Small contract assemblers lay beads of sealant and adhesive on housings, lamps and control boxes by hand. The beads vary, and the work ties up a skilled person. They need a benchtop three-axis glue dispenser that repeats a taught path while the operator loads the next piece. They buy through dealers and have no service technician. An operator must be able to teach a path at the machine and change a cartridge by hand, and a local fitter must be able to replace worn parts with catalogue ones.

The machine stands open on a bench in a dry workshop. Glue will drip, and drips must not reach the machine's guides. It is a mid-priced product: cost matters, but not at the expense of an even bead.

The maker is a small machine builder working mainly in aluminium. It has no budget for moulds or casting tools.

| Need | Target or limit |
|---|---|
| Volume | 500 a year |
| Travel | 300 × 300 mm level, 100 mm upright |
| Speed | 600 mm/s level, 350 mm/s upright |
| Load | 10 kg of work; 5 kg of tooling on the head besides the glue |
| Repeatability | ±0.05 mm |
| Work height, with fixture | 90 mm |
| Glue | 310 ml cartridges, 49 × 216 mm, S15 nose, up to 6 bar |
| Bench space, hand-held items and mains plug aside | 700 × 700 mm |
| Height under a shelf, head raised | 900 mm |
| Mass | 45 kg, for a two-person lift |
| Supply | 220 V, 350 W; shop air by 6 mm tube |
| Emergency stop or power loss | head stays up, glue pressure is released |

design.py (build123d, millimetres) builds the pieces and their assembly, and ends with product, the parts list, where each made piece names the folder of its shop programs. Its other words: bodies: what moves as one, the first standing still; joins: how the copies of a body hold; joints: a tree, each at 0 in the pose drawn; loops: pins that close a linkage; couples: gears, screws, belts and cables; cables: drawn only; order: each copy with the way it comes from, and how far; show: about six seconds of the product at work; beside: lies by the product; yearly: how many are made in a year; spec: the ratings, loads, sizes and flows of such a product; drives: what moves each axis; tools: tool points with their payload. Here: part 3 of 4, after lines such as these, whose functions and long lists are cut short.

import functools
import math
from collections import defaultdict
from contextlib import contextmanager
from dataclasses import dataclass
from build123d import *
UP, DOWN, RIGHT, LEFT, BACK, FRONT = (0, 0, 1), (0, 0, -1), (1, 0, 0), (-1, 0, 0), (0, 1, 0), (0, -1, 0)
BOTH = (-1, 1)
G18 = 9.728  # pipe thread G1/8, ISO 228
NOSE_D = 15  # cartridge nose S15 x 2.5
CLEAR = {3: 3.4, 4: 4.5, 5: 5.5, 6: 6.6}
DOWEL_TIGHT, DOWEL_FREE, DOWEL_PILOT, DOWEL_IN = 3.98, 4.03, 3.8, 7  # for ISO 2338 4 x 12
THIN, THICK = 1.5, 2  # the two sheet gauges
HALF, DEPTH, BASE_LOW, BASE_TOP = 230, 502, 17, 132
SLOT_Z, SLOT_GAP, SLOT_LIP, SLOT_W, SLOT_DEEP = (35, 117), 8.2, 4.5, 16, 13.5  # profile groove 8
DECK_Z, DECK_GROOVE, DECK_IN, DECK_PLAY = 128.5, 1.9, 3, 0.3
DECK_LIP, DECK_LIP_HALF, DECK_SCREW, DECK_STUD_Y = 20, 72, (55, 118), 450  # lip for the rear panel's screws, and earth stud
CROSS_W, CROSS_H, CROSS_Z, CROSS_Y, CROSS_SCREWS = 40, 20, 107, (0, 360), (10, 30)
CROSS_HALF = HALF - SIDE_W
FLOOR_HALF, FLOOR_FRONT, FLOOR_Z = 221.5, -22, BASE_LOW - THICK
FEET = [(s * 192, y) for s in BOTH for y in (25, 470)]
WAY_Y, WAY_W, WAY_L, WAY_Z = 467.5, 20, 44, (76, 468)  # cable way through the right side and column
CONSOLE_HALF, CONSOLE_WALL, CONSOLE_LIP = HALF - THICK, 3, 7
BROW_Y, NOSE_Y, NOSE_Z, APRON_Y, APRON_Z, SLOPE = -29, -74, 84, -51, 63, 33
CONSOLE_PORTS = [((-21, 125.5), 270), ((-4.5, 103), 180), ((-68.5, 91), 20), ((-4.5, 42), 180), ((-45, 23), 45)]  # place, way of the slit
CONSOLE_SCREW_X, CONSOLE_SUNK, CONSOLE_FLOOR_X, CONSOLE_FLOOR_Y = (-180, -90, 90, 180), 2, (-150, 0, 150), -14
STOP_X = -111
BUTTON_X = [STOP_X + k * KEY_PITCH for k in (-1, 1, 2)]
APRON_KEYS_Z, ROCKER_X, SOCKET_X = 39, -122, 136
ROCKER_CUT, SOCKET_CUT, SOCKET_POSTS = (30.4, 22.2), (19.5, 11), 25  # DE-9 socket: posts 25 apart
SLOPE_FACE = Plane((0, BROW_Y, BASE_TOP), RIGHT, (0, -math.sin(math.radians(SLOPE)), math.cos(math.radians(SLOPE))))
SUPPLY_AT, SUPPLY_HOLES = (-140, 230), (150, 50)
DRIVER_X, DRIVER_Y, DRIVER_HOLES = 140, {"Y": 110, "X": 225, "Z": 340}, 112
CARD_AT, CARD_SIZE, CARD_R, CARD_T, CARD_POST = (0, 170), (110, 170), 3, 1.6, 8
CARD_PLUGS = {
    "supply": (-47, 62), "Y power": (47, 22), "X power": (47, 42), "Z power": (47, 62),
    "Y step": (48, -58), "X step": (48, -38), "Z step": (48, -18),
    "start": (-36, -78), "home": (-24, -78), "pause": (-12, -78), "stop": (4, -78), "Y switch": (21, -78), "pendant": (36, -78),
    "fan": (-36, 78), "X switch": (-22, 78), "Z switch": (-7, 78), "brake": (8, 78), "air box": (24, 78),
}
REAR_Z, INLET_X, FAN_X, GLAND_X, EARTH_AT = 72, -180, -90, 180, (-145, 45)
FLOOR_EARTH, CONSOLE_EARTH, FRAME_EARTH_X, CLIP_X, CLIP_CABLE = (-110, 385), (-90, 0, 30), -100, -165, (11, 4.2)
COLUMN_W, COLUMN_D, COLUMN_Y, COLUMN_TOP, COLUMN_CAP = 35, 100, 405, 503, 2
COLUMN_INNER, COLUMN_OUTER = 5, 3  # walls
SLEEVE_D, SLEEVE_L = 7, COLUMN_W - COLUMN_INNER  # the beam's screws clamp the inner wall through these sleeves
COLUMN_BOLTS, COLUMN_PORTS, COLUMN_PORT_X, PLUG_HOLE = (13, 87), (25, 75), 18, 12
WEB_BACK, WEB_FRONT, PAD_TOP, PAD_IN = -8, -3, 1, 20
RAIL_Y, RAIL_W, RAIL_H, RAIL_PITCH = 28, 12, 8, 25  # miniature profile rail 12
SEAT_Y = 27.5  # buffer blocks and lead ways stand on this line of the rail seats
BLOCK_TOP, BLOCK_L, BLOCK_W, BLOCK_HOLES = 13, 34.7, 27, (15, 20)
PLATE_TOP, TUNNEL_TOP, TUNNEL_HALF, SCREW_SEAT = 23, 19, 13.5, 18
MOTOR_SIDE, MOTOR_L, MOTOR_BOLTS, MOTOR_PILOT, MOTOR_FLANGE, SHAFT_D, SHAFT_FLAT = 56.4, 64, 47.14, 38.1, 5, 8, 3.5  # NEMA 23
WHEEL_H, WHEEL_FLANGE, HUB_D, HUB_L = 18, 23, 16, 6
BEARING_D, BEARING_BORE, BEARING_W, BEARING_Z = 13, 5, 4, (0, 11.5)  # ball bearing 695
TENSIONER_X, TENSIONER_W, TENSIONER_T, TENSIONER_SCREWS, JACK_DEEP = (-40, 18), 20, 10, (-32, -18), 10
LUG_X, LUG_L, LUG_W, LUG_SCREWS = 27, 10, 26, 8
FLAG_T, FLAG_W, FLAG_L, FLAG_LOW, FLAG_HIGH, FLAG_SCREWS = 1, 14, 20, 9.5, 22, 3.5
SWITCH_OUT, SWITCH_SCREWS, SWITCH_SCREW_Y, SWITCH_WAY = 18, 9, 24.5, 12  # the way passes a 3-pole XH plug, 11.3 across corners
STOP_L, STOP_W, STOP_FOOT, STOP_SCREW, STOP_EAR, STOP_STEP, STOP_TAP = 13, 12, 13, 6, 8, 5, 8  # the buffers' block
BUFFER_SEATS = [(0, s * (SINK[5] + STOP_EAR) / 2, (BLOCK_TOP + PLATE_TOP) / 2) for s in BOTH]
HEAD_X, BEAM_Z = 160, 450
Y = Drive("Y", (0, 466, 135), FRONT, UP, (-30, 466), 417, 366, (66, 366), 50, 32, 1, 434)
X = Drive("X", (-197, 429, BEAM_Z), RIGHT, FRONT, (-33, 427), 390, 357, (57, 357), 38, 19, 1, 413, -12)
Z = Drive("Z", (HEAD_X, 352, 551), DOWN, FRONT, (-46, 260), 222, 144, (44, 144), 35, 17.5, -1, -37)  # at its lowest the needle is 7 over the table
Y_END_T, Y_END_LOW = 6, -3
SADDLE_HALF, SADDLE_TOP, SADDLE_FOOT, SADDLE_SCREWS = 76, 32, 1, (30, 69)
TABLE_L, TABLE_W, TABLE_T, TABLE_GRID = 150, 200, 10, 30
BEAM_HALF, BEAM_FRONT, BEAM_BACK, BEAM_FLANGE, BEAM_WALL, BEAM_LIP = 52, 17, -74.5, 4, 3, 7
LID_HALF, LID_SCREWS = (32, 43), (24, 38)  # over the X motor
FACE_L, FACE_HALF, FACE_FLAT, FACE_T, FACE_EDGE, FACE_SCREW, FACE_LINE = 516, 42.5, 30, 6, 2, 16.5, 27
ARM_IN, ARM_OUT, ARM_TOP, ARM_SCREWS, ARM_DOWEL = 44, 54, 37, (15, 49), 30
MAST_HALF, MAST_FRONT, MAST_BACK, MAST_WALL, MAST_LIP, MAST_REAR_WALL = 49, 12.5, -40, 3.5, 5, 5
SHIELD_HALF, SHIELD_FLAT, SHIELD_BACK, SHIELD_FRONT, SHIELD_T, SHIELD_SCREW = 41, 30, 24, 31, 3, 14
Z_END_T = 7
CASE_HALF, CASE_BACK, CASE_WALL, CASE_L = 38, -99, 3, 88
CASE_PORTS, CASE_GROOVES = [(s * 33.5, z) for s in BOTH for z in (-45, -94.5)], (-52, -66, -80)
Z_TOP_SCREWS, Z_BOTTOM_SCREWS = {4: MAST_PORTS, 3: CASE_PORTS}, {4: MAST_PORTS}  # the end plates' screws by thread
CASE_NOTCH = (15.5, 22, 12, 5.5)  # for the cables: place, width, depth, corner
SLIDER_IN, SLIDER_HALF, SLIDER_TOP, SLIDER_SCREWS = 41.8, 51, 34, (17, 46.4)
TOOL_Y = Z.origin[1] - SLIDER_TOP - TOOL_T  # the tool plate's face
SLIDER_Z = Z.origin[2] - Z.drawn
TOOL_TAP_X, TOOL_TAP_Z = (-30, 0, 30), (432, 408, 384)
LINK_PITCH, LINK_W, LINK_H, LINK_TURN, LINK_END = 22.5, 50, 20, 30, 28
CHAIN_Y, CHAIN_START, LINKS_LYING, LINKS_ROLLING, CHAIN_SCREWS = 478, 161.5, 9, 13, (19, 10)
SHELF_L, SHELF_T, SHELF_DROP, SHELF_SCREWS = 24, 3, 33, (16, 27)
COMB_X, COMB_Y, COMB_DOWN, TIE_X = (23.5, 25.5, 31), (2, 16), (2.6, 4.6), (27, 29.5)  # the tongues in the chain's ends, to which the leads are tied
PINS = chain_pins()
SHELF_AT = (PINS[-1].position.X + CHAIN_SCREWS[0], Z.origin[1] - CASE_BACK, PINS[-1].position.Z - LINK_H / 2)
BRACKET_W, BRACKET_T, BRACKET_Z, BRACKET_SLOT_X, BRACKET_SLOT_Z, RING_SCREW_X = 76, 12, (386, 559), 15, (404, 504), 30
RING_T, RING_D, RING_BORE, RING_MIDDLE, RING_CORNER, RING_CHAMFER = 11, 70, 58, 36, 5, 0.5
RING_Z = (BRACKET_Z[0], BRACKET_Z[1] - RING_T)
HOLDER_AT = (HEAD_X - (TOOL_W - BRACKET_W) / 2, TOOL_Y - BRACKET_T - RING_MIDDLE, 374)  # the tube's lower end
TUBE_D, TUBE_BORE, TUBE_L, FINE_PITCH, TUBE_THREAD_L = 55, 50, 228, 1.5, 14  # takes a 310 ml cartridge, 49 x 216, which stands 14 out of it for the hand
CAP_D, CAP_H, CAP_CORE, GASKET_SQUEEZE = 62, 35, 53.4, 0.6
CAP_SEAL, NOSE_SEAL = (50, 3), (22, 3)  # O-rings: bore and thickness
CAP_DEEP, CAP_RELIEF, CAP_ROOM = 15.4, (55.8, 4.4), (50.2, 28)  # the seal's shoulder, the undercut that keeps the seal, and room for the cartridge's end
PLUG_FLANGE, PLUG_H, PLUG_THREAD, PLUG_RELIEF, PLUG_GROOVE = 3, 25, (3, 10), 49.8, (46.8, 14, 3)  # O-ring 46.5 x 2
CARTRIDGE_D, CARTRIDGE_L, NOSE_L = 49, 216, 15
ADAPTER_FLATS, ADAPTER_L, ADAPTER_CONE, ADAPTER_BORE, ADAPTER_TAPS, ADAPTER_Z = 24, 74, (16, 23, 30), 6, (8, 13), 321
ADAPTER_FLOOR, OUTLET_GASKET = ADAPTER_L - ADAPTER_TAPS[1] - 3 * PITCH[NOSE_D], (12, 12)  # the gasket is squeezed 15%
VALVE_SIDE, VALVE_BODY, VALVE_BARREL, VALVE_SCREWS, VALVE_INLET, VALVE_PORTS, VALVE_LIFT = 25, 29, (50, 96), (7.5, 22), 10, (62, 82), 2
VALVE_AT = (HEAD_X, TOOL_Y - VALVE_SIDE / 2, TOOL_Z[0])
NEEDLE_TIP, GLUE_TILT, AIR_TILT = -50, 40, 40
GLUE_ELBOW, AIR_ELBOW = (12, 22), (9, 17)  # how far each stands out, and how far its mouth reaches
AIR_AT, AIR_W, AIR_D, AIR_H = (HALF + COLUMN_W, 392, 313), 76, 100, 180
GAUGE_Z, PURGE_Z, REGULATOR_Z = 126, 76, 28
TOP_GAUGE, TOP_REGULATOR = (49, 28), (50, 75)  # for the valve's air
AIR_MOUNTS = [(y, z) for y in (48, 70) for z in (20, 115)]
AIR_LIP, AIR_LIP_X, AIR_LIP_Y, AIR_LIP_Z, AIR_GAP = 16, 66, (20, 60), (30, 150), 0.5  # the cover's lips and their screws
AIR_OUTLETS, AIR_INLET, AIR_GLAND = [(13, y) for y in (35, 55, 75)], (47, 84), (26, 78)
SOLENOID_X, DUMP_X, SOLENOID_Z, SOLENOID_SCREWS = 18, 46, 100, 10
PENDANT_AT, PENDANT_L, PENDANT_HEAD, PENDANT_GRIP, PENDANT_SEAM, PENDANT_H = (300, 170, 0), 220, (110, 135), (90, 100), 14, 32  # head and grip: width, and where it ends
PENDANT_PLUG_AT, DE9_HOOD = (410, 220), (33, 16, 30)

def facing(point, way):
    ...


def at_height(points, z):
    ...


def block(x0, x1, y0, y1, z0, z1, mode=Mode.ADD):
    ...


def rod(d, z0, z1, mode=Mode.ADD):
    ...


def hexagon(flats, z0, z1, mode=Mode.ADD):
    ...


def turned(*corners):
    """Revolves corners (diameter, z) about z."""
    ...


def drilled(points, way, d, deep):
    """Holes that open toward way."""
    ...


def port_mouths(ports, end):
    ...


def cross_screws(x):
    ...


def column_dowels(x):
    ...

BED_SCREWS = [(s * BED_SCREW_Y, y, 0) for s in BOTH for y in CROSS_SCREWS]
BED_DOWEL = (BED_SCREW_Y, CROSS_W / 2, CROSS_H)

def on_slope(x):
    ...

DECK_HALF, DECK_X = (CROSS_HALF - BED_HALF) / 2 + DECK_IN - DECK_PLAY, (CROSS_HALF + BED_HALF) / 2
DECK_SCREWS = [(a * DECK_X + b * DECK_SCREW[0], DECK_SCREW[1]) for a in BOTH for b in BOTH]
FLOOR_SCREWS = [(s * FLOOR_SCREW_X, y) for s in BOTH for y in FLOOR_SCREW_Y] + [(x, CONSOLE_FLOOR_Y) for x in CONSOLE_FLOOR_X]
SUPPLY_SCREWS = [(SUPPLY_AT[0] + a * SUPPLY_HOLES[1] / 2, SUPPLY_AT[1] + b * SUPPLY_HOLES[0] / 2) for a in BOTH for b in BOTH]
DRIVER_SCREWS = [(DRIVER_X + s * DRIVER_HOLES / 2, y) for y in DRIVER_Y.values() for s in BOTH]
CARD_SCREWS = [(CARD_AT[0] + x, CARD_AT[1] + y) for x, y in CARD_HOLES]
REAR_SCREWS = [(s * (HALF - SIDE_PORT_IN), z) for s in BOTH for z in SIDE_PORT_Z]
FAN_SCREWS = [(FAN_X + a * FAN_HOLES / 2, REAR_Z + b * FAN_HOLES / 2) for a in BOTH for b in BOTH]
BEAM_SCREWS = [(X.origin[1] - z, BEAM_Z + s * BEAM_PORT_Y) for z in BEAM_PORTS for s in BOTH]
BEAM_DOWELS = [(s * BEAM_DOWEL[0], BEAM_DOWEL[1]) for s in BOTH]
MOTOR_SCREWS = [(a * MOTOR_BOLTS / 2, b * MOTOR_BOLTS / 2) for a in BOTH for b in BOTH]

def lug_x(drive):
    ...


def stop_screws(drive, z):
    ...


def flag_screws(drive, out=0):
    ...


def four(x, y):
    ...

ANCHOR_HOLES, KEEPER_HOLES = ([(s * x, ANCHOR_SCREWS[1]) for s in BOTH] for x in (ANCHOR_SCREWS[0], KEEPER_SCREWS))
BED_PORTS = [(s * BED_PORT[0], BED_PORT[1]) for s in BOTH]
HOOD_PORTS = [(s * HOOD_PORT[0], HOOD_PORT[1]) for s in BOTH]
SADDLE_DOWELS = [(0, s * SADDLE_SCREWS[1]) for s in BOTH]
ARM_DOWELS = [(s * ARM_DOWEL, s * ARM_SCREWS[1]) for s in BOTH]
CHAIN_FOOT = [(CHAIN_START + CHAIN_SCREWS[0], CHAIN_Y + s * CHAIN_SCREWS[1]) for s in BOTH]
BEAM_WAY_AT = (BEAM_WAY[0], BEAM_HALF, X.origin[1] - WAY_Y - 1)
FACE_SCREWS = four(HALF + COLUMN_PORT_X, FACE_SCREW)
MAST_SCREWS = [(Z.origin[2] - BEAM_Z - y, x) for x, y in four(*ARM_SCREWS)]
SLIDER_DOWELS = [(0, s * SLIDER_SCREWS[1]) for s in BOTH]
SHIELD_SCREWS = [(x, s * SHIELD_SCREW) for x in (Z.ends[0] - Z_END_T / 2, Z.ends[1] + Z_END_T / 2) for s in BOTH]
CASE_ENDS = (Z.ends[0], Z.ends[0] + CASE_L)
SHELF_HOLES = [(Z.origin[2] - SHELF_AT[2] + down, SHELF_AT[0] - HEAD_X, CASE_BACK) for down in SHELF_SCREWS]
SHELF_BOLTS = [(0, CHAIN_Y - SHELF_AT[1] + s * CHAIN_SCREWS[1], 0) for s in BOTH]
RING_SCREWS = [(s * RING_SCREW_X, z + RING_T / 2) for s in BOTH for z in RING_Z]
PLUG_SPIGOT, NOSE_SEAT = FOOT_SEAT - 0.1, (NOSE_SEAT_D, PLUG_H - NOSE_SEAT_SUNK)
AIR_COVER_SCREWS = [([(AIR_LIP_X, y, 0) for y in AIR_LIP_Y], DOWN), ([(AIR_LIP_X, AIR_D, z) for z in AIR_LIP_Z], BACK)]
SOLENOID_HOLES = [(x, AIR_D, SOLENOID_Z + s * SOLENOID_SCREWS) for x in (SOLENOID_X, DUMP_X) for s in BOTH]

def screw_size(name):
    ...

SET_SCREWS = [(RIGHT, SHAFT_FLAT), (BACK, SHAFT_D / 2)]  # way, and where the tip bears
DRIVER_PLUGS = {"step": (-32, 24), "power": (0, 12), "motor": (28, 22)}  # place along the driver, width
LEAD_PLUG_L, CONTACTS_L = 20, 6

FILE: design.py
def elbow(thread, length, body, out, reach, bore):
    """It screws in along -z; its mouth opens along +x."""
    with BuildPart() as fitting:
        turned((0, -length), (thread, -length), (thread, 0), (body, 0), (body, out + body / 2, body / 3), (0, out + body / 2))
        with Locations(facing((0, 0, out), RIGHT)):
            rod(body - 1, 0, reach)
            rod(body + 2, reach / 2, reach - 1)
            rod(bore - 0.2, -bore / 2, reach, Mode.SUBTRACT)
        rod(bore, -length, out + bore / 2 + 0.2, Mode.SUBTRACT)
    return fitting.part


def make_glue_elbow():
    return elbow(G18, 6, 15, *GLUE_ELBOW, 5)


def make_air_elbow():
    return elbow(5, 3.5, 8, *AIR_ELBOW, 2.5)


def make_cartridge():
    with BuildPart() as cartridge:
        turned((9, -NOSE_L), (NOSE_D, -NOSE_L), (NOSE_D, 0), (CARTRIDGE_D, 0), (CARTRIDGE_D, CARTRIDGE_L), (CARTRIDGE_D - 2.4, CARTRIDGE_L), (CARTRIDGE_D - 2.4, 2), (9, 2))
    return cartridge.part


def make_cartridge_piston():
    with BuildPart() as piston:
        bore = CARTRIDGE_D - 2.4
        turned((0, 184), (bore, 184, 3), (bore, 208), (bore - 2, 208), (bore - 2, 186), (0, 186))
    return piston.part


def make_valve_body():
    half = VALVE_SIDE / 2
    with BuildPart() as body:
        block(-half, half, -half, half, 0, VALVE_BODY)
        chamfer(body.edges().filter_by(Axis.Z), 1)
        with Locations(*four(9, 9)):
            rod(4, VALVE_BODY, VALVE_BARREL[0])
        hexagon(12, -8, 0)
        rod(8, -20, -8)
        rod(2, -20, 4, Mode.SUBTRACT)  # the outlet, under the seat
        rod(7, 4, 16, Mode.SUBTRACT)
        rod(3.05, 16, VALVE_BODY, Mode.SUBTRACT)
        drilled([(-half, 0, VALVE_INLET)], LEFT, G18, 7)
        drilled([(-half, 0, VALVE_INLET)], LEFT, 5, half)
        drilled([(s * VALVE_SCREWS[0], -half, VALVE_SCREWS[1]) for s in BOTH], FRONT, CLEAR[4], VALVE_SIDE)
    return body.part


def make_valve_cylinder():
    half, (low, high) = VALVE_SIDE / 2, VALVE_BARREL
    with BuildPart() as barrel:
        block(-half, half, -half, half, low, high)
        chamfer(barrel.edges().filter_by(Axis.Z), 1)
        rod(16, low + 8, high - 10, Mode.SUBTRACT)
        rod(3.05, low, low + 8, Mode.SUBTRACT)
        rod(5, high - 10, high, Mode.SUBTRACT)
        drilled([(half, 0, z) for z in VALVE_PORTS], RIGHT, 5, 6)
    return barrel.part


def make_valve_piston():
    """Its rod's tip shuts the outlet."""
    with BuildPart() as piston:
        turned((0, 4), (3, 4), (3, 67), (15.95, 67), (15.95, 75), (0, 75))
        block(-4, 4, -4, 4, 35, 42)  # the coupling between needle and piston rod
    return piston.part


def make_stroke_screw():
    top = VALVE_BARREL[1]
    with BuildPart() as screw:
        rod(5, 75 + VALVE_LIFT, top + 10)
        hexagon(11, top, top + 4)
        rod(15, top + 8, top + 18)
        with Locations((0, 0, top + 13)), PolarLocations(7.8, 18):
            Cylinder(0.8, 10, mode=Mode.SUBTRACT)
    return screw.part


def make_needle_nut():
    with BuildPart() as nut:
        turned((8, -12), (11, -12), (11, -17), (10, -17), (10, -19), (11, -19), (11, -25), (7.5, -30), (6.1, -30), (6.1, -21), (8, -21))
    return nut.part


def make_needle():
    """Luer hub, 6% taper."""
    with BuildPart() as needle:
        turned((2, -20), (7.8, -20), (7.8, -21), (6, -21), (6, -31), (4.5, -39), (1.8, -40), (1.6, NEEDLE_TIP), (1.2, NEEDLE_TIP))
    return needle.part


# ---------------------------------------------------------------- Assembly


class Plan:
    """Where each copy stands, which body carries it, and the order in which the copies go together."""

    def __init__(self):
        self.places, self.bodies, self.steps, self.joins = defaultdict(list), defaultdict(list), [], []
        self.frame, self.body = Location(), "frame"

    def copy(self, name, place=(0, 0, 0), body=None):
        self.places[name].append(self.frame * (place if isinstance(place, Location) else Pos(*place)))
        copy = f"{name}-{len(self.places[name])}"
        self.bodies[body or self.body].append(copy)
        return copy

    def step(self, copies, *moves):
        """moves: each a way and a length, from the copies' place outward."""
        ways = [(direction(self.frame, way), length) for way, length in moves]
        if len(ways) > 1:
            self.steps.append({"put": copies, "path": [numbers(way * length) for way, length in ways]})
        else:
            self.steps.append({"put": copies, **({"from": numbers(ways[0][0]), "travel": ways[0][1]} if ways else {})})

    def put(self, name, places, *moves, join=None):
        copies = [self.copy(name, place) for place in places]
        self.step(copies, *moves)
        if join:
            self.joins += [[copy, *join] for copy in copies]
        return copies[0]

    def unit(self, names, place, *moves, join=None):
        """The parts of one bought unit; join: how its maker fixed the others to the first."""
        self.step(copies := [self.copy(name, place) for name in names], *moves)
        self.joins += [[copy, copies[0], join] for copy in copies[1:] if join]
        return copies[0]

    def in_place(self, name, place, how):
        self.steps.append({"put": [copy := self.copy(name, place)], "in_place": how})
        return copy

    def screws(self, name, points, way):
        self.put(name, [facing(point, way) for point in points], (way, screw_size(name)[2] + 2))

    @contextmanager
    def on(self, frame=Location(), body=None):
        before = self.frame, self.body
        self.frame, self.body = self.frame * frame, body or self.body
        yield
        self.frame, self.body = before

    @contextmanager
    def aside(self, group, *moves):
        """What is built on the bench first, and then put in as one."""
        outer, self.steps = self.steps, []
        yield
        outer.append({"group": group, "steps": self.steps})
        self.steps = outer
        self.step(["@" + group], *moves)


def numbers(vector):
    return [round(value, 4) + 0 for value in vector]


def point(frame, at):
    return (frame * Pos(*at)).position


def direction(frame, way):
    return point(frame, way) - frame.position


def lying(at, along, way):
    return Location(Plane(at, along, way))


plan = Plan()
put, screws, on, aside = plan.put, plan.screws, plan.on, plan.aside
HERE = [(0, 0, 0)]
CARRIERS = {"Y": ("frame", "table", "Y saddle"), "X": ("frame", "carriage", "X carriage"), "Z": ("carriage", "head", "Z slider")}  # fixed body, moving body, its piece


def build_track(drive, extrusion):
    """The fixed side of a drive: rails, motor and the idler's axle. Every screw of a drive, and that axle, is set with medium thread locker."""
    name = drive.name
    put("Lead bush", [drive.way], (UP, 15), join=(put(extrusion, HERE), "press"))
    if drive is Y:
        put("Y tensioner", [(drive.idler, 0, WEB_BACK)], (DOWN, 25))
    else:
        put("Tensioner", [(drive.idler, 0, WEB_BACK)], (RIGHT, drive.ends[1] - drive.idler - TENSIONER_X[0] + 2))
    screws("Cap screw M4x12", [(drive.idler + x, 0, WEB_FRONT) for x in TENSIONER_SCREWS], UP)
    put("Idler axle", [(drive.idler, 0, 0)], (UP, 20))
    lug, (lug_top, heads, way) = lug_x(drive), (WEB_FRONT + TENSIONER_T, WEB_BACK, DOWN) if drive is Y else (WEB_BACK, WEB_FRONT, UP)
    put("Jack lug", [(lug, 0, lug_top)], (RIGHT, 25))
    screws("Cap screw M4x12", [(lug, s * LUG_SCREWS, heads) for s in BOTH], way)
    screws("Cap screw M4x20", [(lug + LUG_L / 2, 0, lug_top - TENSIONER_T / 2)], RIGHT)
    with aside(f"{name} motor", (DOWN, 100)):
        parts = ["Brake motor caps", "Brake motor stator", "Brake"] if drive is Z else ["Motor caps", "Motor stator"]
        rotor = plan.copy("Brake motor rotor" if drive is Z else "Motor rotor", (0, 0, WEB_BACK), f"{name} motor")
        plan.step([plan.copy(part, (0, 0, WEB_BACK)) for part in parts] + [rotor])
        with on(body=f"{name} motor"):
            put("Pulley", HERE, (UP, 25))
            for way, tip in SET_SCREWS:
                put("Set screw", [facing(Vector(way) * (tip + 4) - (0, 0, HUB_L / 2), way)], (way, 10))
    screws("Cap screw M4x12", at_height(MOTOR_SCREWS, WEB_BACK - MOTOR_FLANGE), DOWN)
    put(f"{name} rail", [(drive.rail_middle, s * RAIL_Y, 0) for s in BOTH], (UP, 20))
    screws("Cap screw M3x8", [(x, s * RAIL_Y, RAIL_H - 4.5) for x in drive.rail_holes for s in BOTH], UP)


def build_carriage(drive, top, dowels):
    """The moving side: blocks, belt, idler and carriage, and what ends their travel."""
    name, (fixed, moving, piece) = drive.name, CARRIERS[drive.name]
    end = drive.rail_middle + drive.rail_length / 2 + BLOCK_L / 2 + 0.5
    with on(body=moving):
        for x in (drive.drawn - drive.blocks, drive.drawn + drive.blocks):
            put(f"{name} guide block", [(x, s * RAIL_Y, 0) for s in BOTH], (RIGHT, end - x), (UP, 20))
    with aside(f"{name} belt loop", (UP, 25)):
        anchor = Pos(drive.drawn + drive.anchor, 0, 0)
        with on(anchor, moving):
            put("Belt anchor", HERE)
        plan.in_place(f"{name} belt", (0, 0, 0), "wound")
        with on(anchor, moving):
            put("Belt keeper", HERE, (BACK, 20))
            screws("Button screw M3x8", at_height(KEEPER_HOLES, TUNNEL_TOP), UP)
    # The loop is too short for two flanges: it goes over the pulley, and the idler, laid in its free end, slides onto the axle with the tensioner slack
    with on(Pos(drive.idler, 0, 0)):
        with aside(f"{name} idler", (UP, 20)):
            with on(body=f"{name} idler"):
                idler = put("Idler", HERE)
            for z, way in zip(BEARING_Z, (DOWN, UP)):
                if z:
                    put("Bearing spacer", [(0, 0, BEARING_W)], (UP, 20))
                outer = plan.copy("Bearing outer ring", (0, 0, z), f"{name} idler")
                plan.step([outer, plan.copy("Bearing inner ring", (0, 0, z))], (way, 10))
                plan.joins.append([outer, idler, "press"])
        put("Washer M3", [(0, 0, BEARING_Z[1] + BEARING_W)], (UP, 10))
        screws("Button screw M3x6", [(0, 0, BEARING_Z[1] + BEARING_W + 0.5)], UP)
    with on(Pos(drive.drawn, 0, 0), moving):
        with aside(piece.lower(), (UP, 40)):
            put("Dowel", at_height(dowels, top - DOWEL_IN), (UP, 15), join=(put(piece, HERE), "press"))
            put("Home flag", [Pos(drive.home * drive.half, -drive.home * RAIL_Y, FLAG_LOW) * Rot(0, 0, 90 - 90 * drive.home)], ((drive.home, 0, 0), 10))
            screws("Button screw M3x6", flag_screws(drive, FLAG_T), (drive.home, 0, 0))
        screws("Cap screw M3x8", at_height(drive.block_holes, SCREW_SEAT), UP)
        screws("Countersunk screw M3x12", drive.over_anchor(ANCHOR_HOLES, PLATE_TOP), UP)
    for k, place in enumerate(drive.stops, 1):
        with on(place), aside(f"{name} stop {k}", (UP, 30)):
            put("Buffer block", HERE)
            for seat in BUFFER_SEATS:
                plan.unit(["Buffer stud", "Buffer"], facing(seat, LEFT), (LEFT, 10))
    screws("Cap screw M5x20", stop_screws(drive, STOP_FOOT), UP)
    with on(Pos(drive.switch, -drive.home * RAIL_Y, 0) * Rot(0, 0, 90 - 90 * drive.home)):
        put("Home switch", HERE, (BACK, 8), (UP, 25))
        screws("Button screw M3x8", [(s * SWITCH_SCREWS, RAIL_Y - SWITCH_SCREW_Y, 2.5) for s in BOTH], UP)


def end_plane(x, way):
    """For a plate on the end of a profile that lies along x."""
    return lying((x, 0, 0), (0, way[0], 0), way)


def panel_part(parts, place, nut, wall, *nut_moves, join=None):
    # A unit that goes through a wall from outside, and its nut. What moves in a button, switch or fan is drawn at rest, in the frame
    with on(place):
        plan.unit(parts, (0, 0, 0), (UP, 45), join=join)
        put(nut, [(0, 0, -wall)], *nut_moves)


def earth_point(place, wall=0, stud=False):
    """A screw of its own, and a toothed washer that bites into the metal; wall: the sheet that the screw passes, to a nut; stud: it has a pressed-in stud."""
    with on(place):
        if wall:
            screws("Button screw M4x12", [(0, 0, -wall)], DOWN)
        put("Toothed washer", HERE, (UP, 12))
        put("Earth terminal", [(0, 0, 0.5)], (UP, 12))
        if wall or stud:
            put("Lock nut", [(0, 0, 1.3)], (UP, 12))
        else:
            screws("Button screw M4x8", [(0, 0, 1.3)], UP)


def press_dowels(holes, way, into):
    put("Dowel", [facing(at, way) * Pos(0, 0, -DOWEL_IN) for at in holes], (way, 15), join=(into, "press"))


def build_cross_member(name, y):
    with on(Pos(0, y, CROSS_Z)):
        bar = put(name, HERE)
        press_dowels([BED_DOWEL], UP, bar)
        for s in BOTH:
            press_dowels([(s * CROSS_HALF, CROSS_W / 2, CROSS_H / 2)], (s, 0, 0), bar)


def screw_side(s, which):
    """The toothed washers bite through the side's anodising, and earth it on the bare cross members."""
    out = (s, 0, 0)
    put("Toothed washer", [facing(at, out) for at in cross_screws(s * (HALF - SLOT_DEEP))[which]], (out, 20))
    screws("Cap screw M4x20", cross_screws(s * (HALF - SLOT_DEEP + 0.5))[which], out)

def build_base():
    build_cross_member("Front cross member", CROSS_Y[0])
    put("Left side", [(-HALF, 0, 0)], (LEFT, 30))
    screw_side(-1, slice(2))
    with aside("rear cross member", (RIGHT, 30)):
        build_cross_member("Rear cross member", CROSS_Y[1])
        earth_point(EARTHS_AT["frame"])
    screw_side(-1, slice(2, 4))
    put("Right side", [(HALF, 0, 0)], (RIGHT, 30))
    screw_side(1, slice(4))
    for s, side in zip(BOTH, ("Left side-1", "Right side-1")):
        put("Slot strip", [lying((s * HALF, 0, z), BACK, (s, 0, 0)) for z in SLOT_Z], ((s, 0, 0), 10), join=(side, "snap"))
        press_dowels(column_dowels(s * HALF), (s, 0, 0), side)
    put("Cable clip", CLIPS_AT, (DOWN, 10))
    screws("Button screw M4x8", [point(place, (0, 0, 2.4)) for place in CLIPS_AT], DOWN)
    with aside("console", (FRONT, 40)):
        console = put("Console", HERE)
        earth_point(EARTHS_AT["console"])
        for x in BUTTON_X:
            panel_part(["Button"], on_slope(x), "Button nut", CONSOLE_WALL, (DOWN, 36), (direction(on_slope(0).inverse(), BACK), 60))
        put("Stop collar", [on_slope(STOP_X)], (SLOPE_FACE.z_dir, 10))
        panel_part(["Stop button", "Stop button head"], on_slope(STOP_X) * Pos(0, 0, 1), "Stop nut", CONSOLE_WALL + 1, (DOWN, 34), (direction(on_slope(0).inverse(), BACK), 60))
        plan.joins.append([plan.unit(["Rocker switch", "Rocker"], ROCKER_AT, (FRONT, 40)), console, "snap"])
        plan.unit(["Pendant socket", "Pendant socket insert"], SOCKET_AT, (FRONT, 20), join="crimp")
        put("Socket post", [SOCKET_AT * Pos(s * SOCKET_POSTS / 2, 0, 1) for s in BOTH], (FRONT, 12))
        for s in BOTH:
            put("Console cap", [Plane.YZ.offset(s * (HALF - THICK / 2) - THICK / 2).location], ((s, 0, 0), 10))
            screws("Button screw M4x12", port_mouths([at for at, slit in CONSOLE_PORTS], s * HALF), (s, 0, 0))
    screws("Cap screw M5x45", [(x, CROSS_W - CONSOLE_SUNK, SLOT_Z[1]) for x in CONSOLE_SCREW_X], BACK)


def build_y():
    with on(Y.frame), aside("Y unit", (UP, 100)):
        build_track(Y, "Y bed")
        build_carriage(Y, SADDLE_TOP, SADDLE_DOWELS)
    screws("Cap screw M4x25", [(x, front + y, CROSS_Z + 4) for front in CROSS_Y for x, y, z in BED_SCREWS], DOWN)
    for s, name in zip(BOTH, ("left deck", "right deck")):
        with aside(name, (BACK, DEPTH + 5)):
            deck = put("Deck", [(s * DECK_X, 0, DECK_Z)])
            put("Clinch nut M4", [facing((x, DEPTH - THIN, z), FRONT) for x, z in DECK_SCREWS if x * s > 0], (FRONT, 10), join=(deck, "press"))
            put("Earth stud", [EARTHS_AT[name] * Pos(0, 0, -THIN)], (UP, 15), join=(deck, "press"))
            earth_point(EARTHS_AT[name], stud=True)
    with on(Y.frame):
        put("Y cover", HERE, (RIGHT, Y.ends[1] - Y.ends[0]))
        for end, way in zip(Y.ends, (LEFT, RIGHT)):
            with on(end_plane(end, way)):
                put("Y end plate", HERE, (UP, 10))
                screws("Button screw M4x16", at_height(BED_PORTS, Y_END_T), UP)
                screws("Button screw M3x16", at_height(HOOD_PORTS, Y_END_T), UP)
        with on(Pos(Y.drawn, 0, SADDLE_TOP), "table"):
            put("Table", HERE, (UP, 20))
            screws("Cap screw M4x12", at_height(four(*SADDLE_SCREWS), TABLE_T - 4.5), UP)


def build_electrics():
    with aside("floor", (DOWN, 60)):
        floor = put("Floor", [(0, 0, FLOOR_Z)])
        put("Clinch nut M5", at_height(FEET, BASE_LOW), (UP, 10), join=(floor, "press"))
        put("Clinch nut M4", [facing(at, DOWN) for at in at_height(DRIVER_SCREWS, FLOOR_Z)], (DOWN, 10), join=(floor, "press"))
        put("Standoff", at_height(CARD_SCREWS, FLOOR_Z), (UP, 15), join=(floor, "press"))
        earth_point(EARTHS_AT["floor"], THICK)
        put("Foot", at_height(FEET, FLOOR_Z), (DOWN, 10))
        screws("Cap screw M5x10", at_height(FEET, FLOOR_Z - 4.2), DOWN)
        put("Power supply", [SUPPLY_PLACE], (UP, 40))
        screws("Button screw M4x6", at_height(SUPPLY_SCREWS, FLOOR_Z), DOWN)
        for y in DRIVER_Y.values():
            plan.unit(["Stepper driver", "Driver plugs"], (DRIVER_X, y, BASE_LOW), (UP, 40))
        screws("Cap screw M4x8", at_height(DRIVER_SCREWS, BASE_LOW + 4), UP)
        put("Motion card", [(*CARD_AT, BASE_LOW + CARD_POST)], (UP, 20))
        screws("Button screw M3x6", at_height(CARD_SCREWS, CARD_TOP), UP)
    screws("Button screw M4x8", at_height(FLOOR_SCREWS, FLOOR_Z), DOWN)


def build_rear_panel():
    with aside("rear panel", (BACK, 50)):
        panel = put("Rear panel", [lying((0, DEPTH + THICK, 0), RIGHT, FRONT)])
        put("Mains inlet", [INLET_AT], (BACK, 40), join=(panel, "snap"))
        plan.unit(["Fan", "Fan rotor"], lying((FAN_X, DEPTH, REAR_Z), RIGHT, FRONT), (FRONT, 30))
        screws("Button screw M4x35", [(x, DEPTH + THICK, z) for x, z in FAN_SCREWS], BACK)
        put("Lock nut", [facing((x, DEPTH - 25, z), FRONT) for x, z in FAN_SCREWS], (FRONT, 12))
        earth_point(EARTHS_AT["rear"], THICK)
        panel_part(["Cable gland"], facing((GLAND_X, DEPTH + THICK, REAR_Z), BACK), "Gland nut", THICK, (DOWN, 15))
    screws("Button screw M4x12", [(x, DEPTH + THICK, z) for x, z in REAR_SCREWS], BACK)
    screws("Button screw M4x8", [(x, DEPTH + THICK, z) for x, z in DECK_SCREWS], BACK)


def build_column(s, side):
    """Two dowels in the base's side set it upright and in its place."""
    out, bolts = (s, 0, 0), [(COLUMN_Y + y, z) for y in COLUMN_BOLTS for z in SLOT_Z]
    put("Slot nut", [lying((s * (HALF - SLOT_LIP), y, z), FRONT, out) for y, z in bolts], (BACK, COLUMN_D + 10))
    post = put(f"{side} column", [(s * HALF, COLUMN_Y, 0)], (out, 20))
    screws("Cap screw M6x16", port_mouths(bolts, s * (HALF + COLUMN_INNER)), out)
    put("Hole plug", [facing(at, out) for at in port_mouths(bolts, s * (HALF + COLUMN_W))], (out, 15), join=(post, "snap"))
    with on(Pos(s * HALF, COLUMN_Y + COLUMN_D / 2, COLUMN_TOP) * Rot(0, 0, 90 - 90 * s)):
        put("Column cap", HERE, (UP, 10))
        screws("Button screw M4x12", [(COLUMN_PORT_X, y - COLUMN_D / 2, COLUMN_CAP) for y in COLUMN_PORTS], UP)


def screw_beam(s):
    put("Column sleeve", [facing(at, (s, 0, 0)) for at in port_mouths(BEAM_SCREWS, s * (HALF + COLUMN_INNER))], ((s, 0, 0), SLEEVE_L + 2))
    screws("Button screw M4x45", port_mouths(BEAM_SCREWS, s * (HALF + COLUMN_W)), (s, 0, 0))


X_PLUGS = {"Motor plug": (-100, 461.5, WAY_Z[1] - 14), "Switch plug": (195, 460.5, BEAM_Z - SEAT_Y)}  # each comes out on its lead, through the motor's window or the switch's way
Z_PLUGS = {name: (HEAD_X + x, 436, 591) for name, x in (("Motor plug", 22.5), ("Switch plug", 14), ("Brake plug", 7.5))}  # under the Z top plate


def build_bridge():
    build_column(-1, "Left")
    with on(X.frame), aside("X unit", (RIGHT, 10), (UP, 110)):
        build_track(X, "X beam")
        for end, way in zip(X.ends, (LEFT, RIGHT)):
            press_dowels(port_mouths(BEAM_DOWELS, end), way, "X beam-1")
        plan.in_place("Beam edge guard", lying(BEAM_WAY_AT, RIGHT, BACK), "opened")
        build_carriage(X, ARM_TOP, ARM_DOWELS)
        put("X motor lid", [(0, 0, BEAM_BACK - THIN)], (DOWN, 10))
        screws("Button screw M3x6", at_height(four(*LID_SCREWS), BEAM_BACK - THIN), DOWN)
    screw_beam(-1)
    for name, at in X_PLUGS.items():
        put(name, [lying(at, BACK, RIGHT)], (RIGHT, HALF + LEAD_PLUG_L - at[0]))
    build_column(1, "Right")
    screw_beam(1)
    with on(lying((0, COLUMN_Y, BEAM_Z), RIGHT, FRONT)):
        put("X cover", HERE, (UP, 20))
        screws("Button screw M4x12", at_height(FACE_SCREWS, FACE_T), UP)


def build_z():
    with on(Z.frame, "carriage"):
        with aside("Z unit", (UP, 100)):
            build_track(Z, "Z housing")
        screws("Cap screw M4x12", at_height(MAST_SCREWS, MAST_BACK + MAST_REAR_WALL), UP)
        build_carriage(Z, SLIDER_TOP, SLIDER_DOWELS)
        with aside("Z motor box", (DOWN, 70)):
            put("Z motor box", HERE)
            put("Box edge guard", [lying((CASE_ENDS[0], CASE_NOTCH[0], CASE_BACK), RIGHT, DOWN)], (LEFT, 20))
            with on(end_plane(CASE_ENDS[1], RIGHT)):
                put("Z motor lid", HERE, (UP, 10))
                screws("Button screw M3x10", at_height(CASE_PORTS, THIN), UP)
        for name, at in Z_PLUGS.items():
            put(name, [Z.frame.inverse() * lying(at, RIGHT, FRONT)], (LEFT, 20))
        for name, end, way, fixings in zip(("Z top plate", "Z bottom plate"), Z.ends, (LEFT, RIGHT), (Z_TOP_SCREWS, Z_BOTTOM_SCREWS)):
            with on(end_plane(end, way)):
                put(name, HERE, (UP, 10))
                for size, ports in fixings.items():
                    screws(f"Countersunk screw M{size}x16", at_height(ports, Z_END_T), UP)
        put("Z cover", HERE, (UP, 20))
        screws("Button screw M3x10", at_height(SHIELD_SCREWS, SHIELD_FRONT), UP)
        put("Chain bracket", [Z.frame.inverse() * Pos(*SHELF_AT)], (DOWN, 10))
        screws("Button screw M3x6", [(x, y, z - SHELF_T) for x, y, z in SHELF_HOLES], DOWN)


LINK_BODIES = ["frame"] * LINKS_LYING + [f"link {k + 1}" for k in range(LINKS_ROLLING)]  # the links that never leave the beam count as frame


def tie_leads(pin, end):
    plan.joins.append([plan.in_place("Cable tie", Pos(pin.position), "tied"), end, "tie"])


def build_chain():
    """Each link's cheeks are sprung open over the pins of the one before."""
    put("Chain fixed end", PINS[:1], (UP, 30))
    screws("Button screw M4x6", at_height(CHAIN_FOOT, BEAM_Z + BEAM_HALF + 2), UP)
    tie_leads(PINS[0], "Chain fixed end-1")
    for place, body in zip(PINS, LINK_BODIES):
        with on(body=body):
            plan.in_place("Chain link", place, "opened")
    with on(body="carriage"):
        plan.in_place("Chain moving end", PINS[-1], "opened")
        screws("Button screw M4x12", [Vector(SHELF_AT) + (x, y, 2) for x, y, z in SHELF_BOLTS], UP)
        put("Lock nut", [facing(Vector(SHELF_AT) + (x, y, -SHELF_T), DOWN) for x, y, z in SHELF_BOLTS], (DOWN, 10))
        tie_leads(PINS[-1], "Chain moving end-1")


def elbow_place(s, z, tilt):
    """On a side of the valve, its mouth to the front and up."""
    return Pos(*VALVE_AT) * lying((s * VALVE_SIDE / 2, 0, z), (0, -math.cos(math.radians(tilt)), math.sin(math.radians(tilt))), (s, 0, 0))


GLUE_ELBOW_AT, AIR_ELBOWS_AT = elbow_place(-1, VALVE_INLET, GLUE_TILT), [elbow_place(1, z, AIR_TILT) for z in VALVE_PORTS]
CAP_AT = TUBE_L + CAP_SEAL[1] - GASKET_SQUEEZE - CAP_DEEP


def build_head():
    with on(lying((HEAD_X, TOOL_Y, 0), RIGHT, FRONT)):
        put("Tool plate", HERE, (UP, 20))
        screws("Cap screw M4x12", [(x, SLIDER_Z + z, -4.5) for z, x in four(*SLIDER_SCREWS)], UP)
    with aside("valve", (FRONT, 40)):
        piston = plan.copy("Valve piston", VALVE_AT, "piston")
        plan.step([plan.copy(part, VALVE_AT) for part in ("Valve body", "Valve cylinder", "Stroke screw", "Needle", "Needle nut")] + [piston])
        put("Glue elbow", [GLUE_ELBOW_AT], (LEFT, 15))
        put("Air elbow", AIR_ELBOWS_AT, (RIGHT, 15))
    screws("Cap screw M4x35", [(HEAD_X + s * VALVE_SCREWS[0], TOOL_Y - VALVE_SIDE, VALVE_AT[2] + VALVE_SCREWS[1]) for s in BOTH], FRONT)
    with on(lying((HOLDER_AT[0], TOOL_Y, 0), RIGHT, FRONT)):
        with aside("holder bracket", (UP, 30)):
            put("Holder bracket", HERE)
            put("Holder ring", [lying((0, z, BRACKET_T + RING_MIDDLE), RIGHT, BACK) for z in RING_Z], (UP, 20))
            screws("Cap screw M4x16", at_height(RING_SCREWS, 4.5), DOWN)
            for k, z in enumerate(RING_Z, 1):
                put("Ring bush", [lying((0, z + RING_T, BRACKET_T + RING_MIDDLE), RIGHT, BACK)], (BACK, 15), join=(f"Holder ring-{k}", "press"))
        seats = [(s * BRACKET_SLOT_X, z) for s in BOTH for z in TOOL_TAP_Z[:2]]
        put("Washer M5", at_height(seats, BRACKET_T), (UP, 10))
        screws("Cap screw M5x20", at_height(seats, BRACKET_T + 1), UP)
    with on(Pos(*HOLDER_AT)):
        with aside("holder tube", (UP, 200)):
            put("Holder base", HERE)
            put("Nose seal", [(0, 0, NOSE_SEAT[1] + (NOSE_SEAL[1] - GASKET_SQUEEZE) / 2)], (UP, 10))
            plan.in_place("O-ring", (0, 0, PLUG_GROOVE[1] + PLUG_GROOVE[2] / 2), "opened")
            put("Holder tube", HERE, (UP, 25))
        screws("Cap screw M5x10", [(0, -TUBE_D / 2 - 10, z + RING_T / 2 - HOLDER_AT[2]) for z in RING_Z], FRONT)
        with on(Pos(0, 0, ADAPTER_Z - HOLDER_AT[2])), aside("outlet adapter", (DOWN, 30)):
            put("Outlet adapter", HERE)
            put("Outlet gasket", [(0, 0, ADAPTER_FLOOR)], (UP, 25))
        put("Hose fitting", [facing((0, 0, ADAPTER_Z - HOLDER_AT[2]), DOWN)], (DOWN, 10))
        # The cartridge is drawn full, its piston at rest and without the glue
        plan.unit(["Cartridge", "Cartridge piston"], (0, 0, NOSE_SEAT[1] + NOSE_SEAL[1] - GASKET_SQUEEZE), (UP, TUBE_L))
        with aside("holder cap", (UP, 30)):
            put("Holder cap", [(0, 0, CAP_AT)])
            # Wider than the thread's core, the seal is folded into the cap's undercut and stays there
            put("Cap seal", [(0, 0, CAP_AT + CAP_DEEP - (CAP_SEAL[1] - GASKET_SQUEEZE) / 2)], (DOWN, 20))
            put("Cap fitting", [(0, 0, CAP_AT + CAP_H)], (UP, 10))


GAUGES_AT = [lying((AIR_W / 2, 0, GAUGE_Z), RIGHT, FRONT), Pos(*TOP_GAUGE, AIR_H)]
REGULATORS_AT = [lying((AIR_W / 2, 0, REGULATOR_Z), RIGHT, FRONT), Pos(*TOP_REGULATOR, AIR_H) * Rot(0, 0, 180)]
SOLENOID_PLACE, DUMP_PLACE = (lying((x, AIR_D - THIN, SOLENOID_Z), RIGHT, FRONT) for x in (SOLENOID_X, DUMP_X))


def gauge_and_regulator(k):
    panel_part(["Gauge", "Gauge dial", "Gauge pointer"], GAUGES_AT[k], "Gauge nut", THIN, (DOWN, 32), join="press")
    with on(REGULATORS_AT[k]):
        plan.unit(["Regulator", "Regulator knob"], (0, 0, 0), (DOWN, 47), join="press")
        put("Regulator nut", HERE, (UP, 48))


def build_air_box():
    with on(Pos(*AIR_AT)):
        with aside("air box", (RIGHT, 20)):
            box = put("Air box", HERE)
            for points, way in AIR_COVER_SCREWS:
                inward = -Vector(way)
                put("Clinch nut M3", [facing(inward * THIN + at, inward) for at in points], (inward, 10), join=(box, "press"))
            for at in at_height(AIR_OUTLETS, AIR_H):
                panel_part(["Bulkhead"], Pos(*at), "Bulkhead nut", THIN, (DOWN, 15))
            gauge_and_regulator(1)
            gauge_and_regulator(0)
            panel_part(["Purge button"], lying((AIR_W / 2, 0, PURGE_Z), RIGHT, FRONT), "Purge nut", THIN, (DOWN, 25))
            panel_part(["Cable gland"], facing((*AIR_GLAND, 0), DOWN), "Gland nut", THIN, (DOWN, 10))
            put("Air inlet", [(*AIR_INLET, THIN)], (UP, 18))
            put("Bulkhead nut", [(*AIR_INLET, 0)], (DOWN, 18))
            plan.unit(["Solenoid valve", "Solenoid coil"], SOLENOID_PLACE, (RIGHT, AIR_W))
            plan.unit(["Dump valve", "Dump coil"], DUMP_PLACE, (RIGHT, AIR_W))
            screws("Button screw M3x6", SOLENOID_HOLES, BACK)
        screws("Button screw M3x6", port_mouths(AIR_MOUNTS, THIN), RIGHT)
        put("Air box cover", HERE, (RIGHT, AIR_LIP + 5))
        for points, way in AIR_COVER_SCREWS:
            screws("Button screw M3x6", [Vector(way) * THIN + at for at in points], way)


PENDANT_PLUGS_AT = [Pos(*PENDANT_AT) * lying((0, 0, PENDANT_H / 2), RIGHT, FRONT), lying((*PENDANT_PLUG_AT, DE9_HOOD[1] / 2), RIGHT, BACK)]


def lay_pendant():
    copies = [plan.copy(name, PENDANT_AT) for name in ("Pendant back", "Pendant", "Pendant screen", "Pendant keys")] + [plan.copy("Pendant plug", place) for place in PENDANT_PLUGS_AT]
    plan.step(copies, (UP, 50))
    return copies


ROCKER_AT, SOCKET_AT = (lying((x, APRON_Y, APRON_KEYS_Z), RIGHT, FRONT) for x in (ROCKER_X, SOCKET_X))
INLET_AT, CLIPS_AT = lying((INLET_X, DEPTH + THICK, REAR_Z), LEFT, BACK), [lying((CLIP_X, y + CROSS_W / 2, CROSS_Z), RIGHT, DOWN) for y in CROSS_Y]
EARTHS_AT = {"rear": lying((EARTH_AT[0], DEPTH, EARTH_AT[1]), RIGHT, FRONT), "floor": Pos(*FLOOR_EARTH, BASE_LOW), "console": lying(CONSOLE_EARTH, LEFT, BACK),
             "frame": lying((FRAME_EARTH_X, CROSS_Y[1] + CROSS_W / 2, CROSS_Z), LEFT, DOWN),
             **{name: lying((s * DECK_X, DECK_STUD_Y, DECK_Z), RIGHT, DOWN) for s, name in zip(BOTH, ("left deck", "right deck"))}}
SUPPLY_PLACE, CARD_TOP = Pos(*SUPPLY_AT, BASE_LOW) * Rot(0, 0, 90), BASE_LOW + CARD_POST + CARD_T

build_base()
build_y()
build_electrics()
build_bridge()
build_z()
build_chain()
with on(body="head"):
    build_head()
build_air_box()
build_rear_panel()
BESIDE = lay_pendant()
AT = plan.places


# ---------------------------------------------------------------- Cables and tubes


def bends(d, corners, body="frame"):
    """Points along straight runs, with every corner rounded to a little over three diameters."""
    corners = [Vector(corner) for corner in corners]
    ways = [(b - a).normalized() for a, b in zip(corners, corners[1:])]
    points = [(corners[0], ways[0])]
    for corner, before, after in zip(corners[1:], ways, ways[1:]):
        lead = 3.1 * d * math.tan(math.radians(before.get_angle(after)) / 2)
        points += [(corner - before * lead, before), (corner + after * lead, after)]
    points.append((corners[-1], ways[-1]))
    apart = [entry for entry, later in zip(points, points[1:]) if (later[0] - entry[0]).length > 0.5] + points[-1:]
    return [[body, numbers(at), numbers(way)] for at, way in apart]


def cable(d, finish, *parts):
    return {"d": d, "finish": finish, "through": [entry for part in parts for entry in part]}


def wire(d, finish, *corners):
    return cable(d, finish, bends(d, corners))


def through_chain(y):
    middles = [place * Pos(LINK_PITCH / 2, 0, 0) for place in PINS[:-1]]
    return [[body, numbers((place.position.X, y, place.position.Z)), numbers(direction(place, RIGHT))] for place, body in list(zip(middles, LINK_BODIES))[LINKS_LYING - 1:]]


def into_terminal(s, z):
    """The card's supply terminal takes its wires from the side."""
    x, y = CARD_AT[0] + CARD_PLUGS["supply"][0], CARD_AT[1] + CARD_PLUGS["supply"][1] + s * 2.5
    return [(x - 20, y, z), (x - 20, y, CARD_TOP + 4), (x - 4, y, CARD_TOP + 4)]


def from_card(name, z, side=0):
    x, y = CARD_AT[0] + CARD_PLUGS[name][0], CARD_AT[1] + CARD_PLUGS[name][1] + side
    return [(x, y, CARD_TOP), (x, y, z)]


def from_driver(name, plug, z):
    x, y = DRIVER_X + DRIVER_PLUGS[plug][0], DRIVER_Y[name] + 36
    return [(x, y, BASE_LOW + 26), (x, y, z)]


def from_supply(terminal, z):
    x, y, low = point(SUPPLY_PLACE, (99, 38 - 9.5 * terminal, 16))
    return [(x, y, low), (x, y, z)]


def up_the_column(x, y, low, high):
    return [(HALF - 45, y, WAY_Z[0] + low), (HALF + x, y, WAY_Z[0] + low), (HALF + x, y, WAY_Z[1] + high)]


def into_chain(x, y, lane, high):
    """Out of the column, through the beam's top and along the chain."""
    return [(x, y, WAY_Z[1] + high), (x, lane, CHAIN_LOW), (CHAIN_START, lane, CHAIN_LOW)]


def mouth(place, out, reach):
    return [point(place, (reach / 2, 0, out)), point(place, (reach + 14, 0, out))]


def air(*corners):
    return wire(4, CLEAR_TUBE, *[Vector(AIR_AT) + corner for corner in corners])


def contacts(plug, side):
    return Vector(plug) + Vector(side) * CONTACTS_L / 2


def to_z_plug(d, lane, name):
    """From the chain's moving end, through the motor box's notch."""
    x, y, z = Z_PLUGS[name]
    return bends(d, [(CHAIN_END - 8, lane, CHAIN_HIGH), (CHAIN_END + 4, lane, CHAIN_HIGH), (x, lane, z), contacts(Z_PLUGS[name], BACK)], "carriage")


def from_z_plug(d, finish, name, straight, *corners):
    return cable(d, finish, bends(d, [contacts(Z_PLUGS[name], FRONT), Vector(Z_PLUGS[name]) + Vector(FRONT) * straight, *corners], "carriage"))


def air_to_chain(outlet, lane):
    x, y, z = Vector(AIR_AT) + (*outlet, AIR_H)
    return bends(4, [(x, y, z + 2), (x, y, z + 52), (HALF + 15, lane, z + 52), (HALF - 22, lane, CHAIN_LOW + 3), (CHAIN_START, lane, CHAIN_LOW + 3)]) + through_chain(lane)


def over_the_top(lane, x):
    return bends(4, [(CHAIN_END, lane, CHAIN_HIGH), (x, lane, CHAIN_HIGH + 4), (x, 440, CHAIN_HIGH + 11), (x, 370, CHAIN_HIGH + 24)], "carriage")


def loose_loop(k):
    """Two tubes hang in one free loop from the top of the Z unit down to the valve."""
    loop = [(190, 290, 652), (222, 260, 654), (262, 228, 636), (298, 200, 603), (320, 184, 558), (327, 178, 503), (318, 185, 452), (294, 204, 411), (257, 233, 376), (218, 260, 348)]
    inside, outside = mouth(AIR_ELBOWS_AT[1 - k], *AIR_ELBOW)
    return [["head", [x + 3.5 * k, y + 3 * k, z - (z < 400) * 4 * k]] for x, y, z in loop] + [["head", numbers(at), numbers((inside - outside).normalized())] for at in ((inside + outside) / 2, inside)]


BLACK_PLASTIC, BLUE_PLASTIC, RED_PLASTIC, ORANGE_PLASTIC = "black plastic", "#2438c8 plastic", "#d81e14 plastic", "#f58220 plastic"
GREY_CABLE, BLACK_CABLE, BROWN, BLUE, EARTH, CLEAR_TUBE = "#8a8d90 plastic", "black rubber", "#6b3a1e plastic", "#1f4fb5 plastic", "#8fb322 plastic", "#e9e9e4 plastic"
CHAIN_LOW, CHAIN_HIGH, CHAIN_END = PINS[0].position.Z, PINS[-1].position.Z, PINS[-1].position.X + COMB_X[2]
TERMINAL = {"L": 0, "N": 1, "PE": 2, "0 V": 5, "24 V": 6}
EARTH_END = {name: point(place, (0, 17, 3)) for name, place in EARTHS_AT.items()}
CLIPPED = point(CLIPS_AT[0], (-CLIP_CABLE[0], 0, CLIP_CABLE[1]))
HOSE_END = mouth(GLUE_ELBOW_AT, *GLUE_ELBOW)
PENDANT_ENDS = [point(place, (0, 0, DE9_HOOD[2] + 14)) for place in PENDANT_PLUGS_AT]

# Mains, 220 V 1.8 A, in double-insulated cores with insulated, latching receptacles: inlet with a 4 A fuse > two-pole rocker > supply.
#   The earth goes to the rear panel's stud, and from there to the supply, both decks, the floor, the frame and the console; one ring terminal a stud is drawn
# 24 V 14.6 A, from the supply to the motion card, which fuses it at 10 A and hands it on; each thin lead has a resetting fuse of its own, 0.5 A (brake 0.75 A):
#   24 V through two 16 A relays in series, in sockets on the card, 3 x 2.2 A: "power" cables to the X, Y and Z drivers, and from each its motor cable (4 x 0.5 mm2, 3 A a phase);
#     Z brake, 0.45 A, on the "brake" plug, and solenoid valve, 0.1 A, on the "air box" plug, each from a transistor of the card; dump valve, 0.1 A, straight from this rail.
#     Each of the stop button's two contacts feeds one relay's coil. Pressed, it cuts the brake's current at once; the brake grips in 25 ms, while the drivers still hold.
#     0.2 s later the relays fall: the drivers are dead, the dispensing valve is shut, and the dump valve vents the cartridge.
#     They close again only after the home button, one after the other; a resistor charges the drivers first, and the processor watches the rail for a welded contact.
#   24 V always, 0.3 A: fan; X, Y and Z home switches; start, home, pause and purge buttons, each to an opto-coupled input.
#   5 V 0.5 A, made on the card: "step" cables to the drivers' inputs, and the pendant's socket (RS-232). 3.3 V from it for the processor.
# On the card, only leads with the same pins share a plug: buttons, home switches, step leads. Stop, brake, air box, fan and pendant each have one that fits nowhere else.
# The five leads of the bridge part at keyed plugs beside their motors, brake and switches, so the loom stays in column and chain.
CABLES = [
    *[wire(3, colour, point(INLET_AT, (-s * 7, 3, -32)), (INLET_X + s * 7, 450, REAR_Z + 3), (CLIPPED.X + s * 1.5, 410, CLIPPED.Z), (CLIPPED.X + s * 1.5, 8, CLIPPED.Z), (ROCKER_X - 25 + s * 5, 2, 80), (ROCKER_X + s * 5, -13, 70),
           (ROCKER_X + s * 5 * (s < 0), -16, APRON_KEYS_Z + s * 5.5), point(ROCKER_AT, (0, s * 5.5, -24))) for s, colour in zip(BOTH, (BROWN, BLUE))],
    *[wire(3, colour, *from_supply(TERMINAL[name], 54 + 3 * s), (ROCKER_X + 20 + s * 2, 40, 54 + 3 * s), (ROCKER_X + 13 - s * 3, -16, 65), (ROCKER_X + 13 - s * 3, -16, APRON_KEYS_Z + s * 5.5), point(ROCKER_AT, (10, s * 5.5, -24)))
      for s, colour, name in zip(BOTH, (BROWN, BLUE), "LN")],
    wire(2.5, EARTH, point(INLET_AT, (0, 7, -32)), (INLET_X, 455, REAR_Z + 7), (EARTH_END["rear"].X, 480, 95), EARTH_END["rear"] + (0, 0, 18), EARTH_END["rear"]),
    wire(2.5, EARTH, *from_supply(TERMINAL["PE"], 85), EARTH_END["rear"] + (4, -2, 23), EARTH_END["rear"]),
    wire(2.5, EARTH, EARTH_END["rear"], EARTH_END["rear"] + (-4, -2, 14), (EARTH_END["floor"].X - 20, 440, 40), EARTH_END["floor"] + (0, 18, 1), EARTH_END["floor"]),
    wire(2.5, EARTH, EARTH_END["floor"], EARTH_END["floor"] + (2, 14, 2), EARTH_END["floor"] + (15, 14, 55), (CONSOLE_EARTH[0], 30, 75), EARTH_END["console"] + (0, 0, 25), EARTH_END["console"]),
    wire(2.5, EARTH, EARTH_END["floor"], EARTH_END["floor"] + (0, 24, 3), EARTH_END["frame"] + (0, 28, -3), EARTH_END["frame"]),
    wire(2.5, EARTH, EARTH_END["rear"], EARTH_END["rear"] + (8, -3, 28), (-DECK_X, 405, 106), EARTH_END["left deck"] + (0, -26, 0), EARTH_END["left deck"]),
    wire(2.5, EARTH, EARTH_END["left deck"], EARTH_END["left deck"] + (2, -18, -2), EARTH_END["right deck"] + (0, -18, -2), EARTH_END["right deck"]),
    *[wire(3, colour, *from_supply(TERMINAL[name], 68), *into_terminal(s, 68)) for s, colour, name in zip(BOTH, (BLACK_CABLE, RED_PLASTIC), ("0 V", "24 V"))],
    *[wire(4.5, BLACK_CABLE, *from_card(f"{name} power", 62 + 5 * k), *from_driver(name, "power", 62 + 5 * k)[::-1]) for k, name in enumerate("YXZ")],
    *[wire(4, GREY_CABLE, *from_card(f"{name} step", 78 + 4.5 * k), *from_driver(name, "step", 78 + 4.5 * k)[::-1]) for k, name in enumerate("YXZ")],
    *[wire(3, GREY_CABLE, *from_card(name, 62 + 4 * k), (x, 20, 62 + 4 * k), point(on_slope(x), (0, 0, -55)), point(on_slope(x), (0, 0, -35))) for k, (name, x) in enumerate(zip(("start", "home", "pause"), BUTTON_X))],
    wire(4, GREY_CABLE, *from_card("stop", 84), (STOP_X, 25, 84), point(on_slope(STOP_X), (0, 0, -48)), point(on_slope(STOP_X), (0, 0, -27))),
    wire(4, GREY_CABLE, *from_card("pendant", 56), (SOCKET_X, 20, 56), (SOCKET_X, -14, 56), (SOCKET_X, -28, APRON_KEYS_Z), point(SOCKET_AT, (0, 0, -9))),
    wire(2.5, BLACK_CABLE, *from_card("fan", 50), (FAN_X + 45, DEPTH - 5, 50), (FAN_X + 30, DEPTH - 5, 56)),
    wire(5, BLACK_CABLE, *from_driver("Y", "motor", 94), (85, 420, 94), (70, Y.origin[1], 69), point(Y.frame, (0, MOTOR_SIDE / 2, WEB_BACK - MOTOR_L + 6))),
    wire(3, GREY_CABLE, *from_card("Y switch", 92), point(Y.frame, (Y.lead, -SEAT_Y, 92 - Y.origin[2])), point(Y.frame, Y.way)),
    wire(5, BLACK_CABLE, *from_driver("X", "motor", 62), (HALF - 70, 461.5, 62), *up_the_column(25, 461.5, -14, -14)[1:], contacts(X_PLUGS["Motor plug"], RIGHT)),
    wire(5, BLACK_CABLE, contacts(X_PLUGS["Motor plug"], LEFT), (-130, 461.5, WAY_Z[1] - 14), (-145, 492, BEAM_Z), point(X.frame, (MOTOR_SIDE / 2, 0, -63))),

    wire(3, GREY_CABLE, *from_card("X switch", 98), (100, 400, 98), *up_the_column(12, 460.5, 0, -19), (174, 460.5, WAY_Z[1] - 19), (174, *X_PLUGS["Switch plug"][1:]), contacts(X_PLUGS["Switch plug"], LEFT)),
    wire(3, GREY_CABLE, contacts(X_PLUGS["Switch plug"], RIGHT), (X.origin[0] + X.lead, *X_PLUGS["Switch plug"][1:]), point(X.frame, X.way)),
    cable(5, BLACK_CABLE, bends(5, [*from_driver("Z", "motor", 69), (HALF - 60, 473, 69), *up_the_column(20, 473, -7, 6)[1:], *into_chain(HALF - 16, 473, 474, 6)]), through_chain(474), to_z_plug(5, 474, "Motor plug")),
    from_z_plug(5, BLACK_CABLE, "Motor plug", 19, (HEAD_X + 18, 409, Z.origin[2] + MOTOR_SIDE / 2)),
    cable(3, GREY_CABLE, bends(3, [*from_card("Z switch", 90), (95, 410, 90), *up_the_column(12, 468.5, 8, 12), *into_chain(HALF - 24, 468.5, 468, 12)]), through_chain(468), to_z_plug(3, 468, "Switch plug")),
    from_z_plug(3, GREY_CABLE, "Switch plug", 26, point(Z.frame, (Z.lead, SEAT_Y, -44)), point(Z.frame, (Z.lead, SEAT_Y, 10)), point(Z.frame, (Z.switch - 3.5, SWITCH_SCREW_Y, 10))),
    cable(3, BLACK_CABLE, bends(3, [*from_card("brake", 86), (95, 405, 86), *up_the_column(8, 465.5, 14, 16), *into_chain(HALF - 29, 465.5, 463, 16)]), through_chain(463), to_z_plug(3, 463, "Brake plug")),
    from_z_plug(3, BLACK_CABLE, "Brake plug", 22, (HEAD_X - 14, 414, 588), (HEAD_X - 14, 438, Z.origin[2] + 24.2)),
    wire(5, BLACK_CABLE, *from_card("air box", 54), (60, 420, 54), (GLAND_X, 445, 48), (GLAND_X, 490, REAR_Z), (GLAND_X, DEPTH + 45, REAR_Z), (AIR_AT[0] + 20, DEPTH + 20, REAR_Z), Vector(AIR_AT) + (*AIR_GLAND, -170),
         Vector(AIR_AT) + (*AIR_GLAND, 22), point(Pos(*AIR_AT) * SOLENOID_PLACE, (0, -53, 7.5))),
    wire(2.5, GREY_CABLE, point(Pos(*AIR_AT) * SOLENOID_PLACE, (0, -45, 15)), Vector(AIR_AT) + (18, 42, 55), Vector(AIR_AT) + (AIR_W / 2, 36, PURGE_Z), Vector(AIR_AT) + (AIR_W / 2, 18, PURGE_Z)),
    *[wire(1.5, colour, *[point(Pos(*AIR_AT) * place, (x, -45 + 3 * s, 7.5)) for place, x in ((SOLENOID_PLACE, 11), (DUMP_PLACE, -11))]) for s, colour in zip(BOTH, (BLACK_CABLE, RED_PLASTIC))],
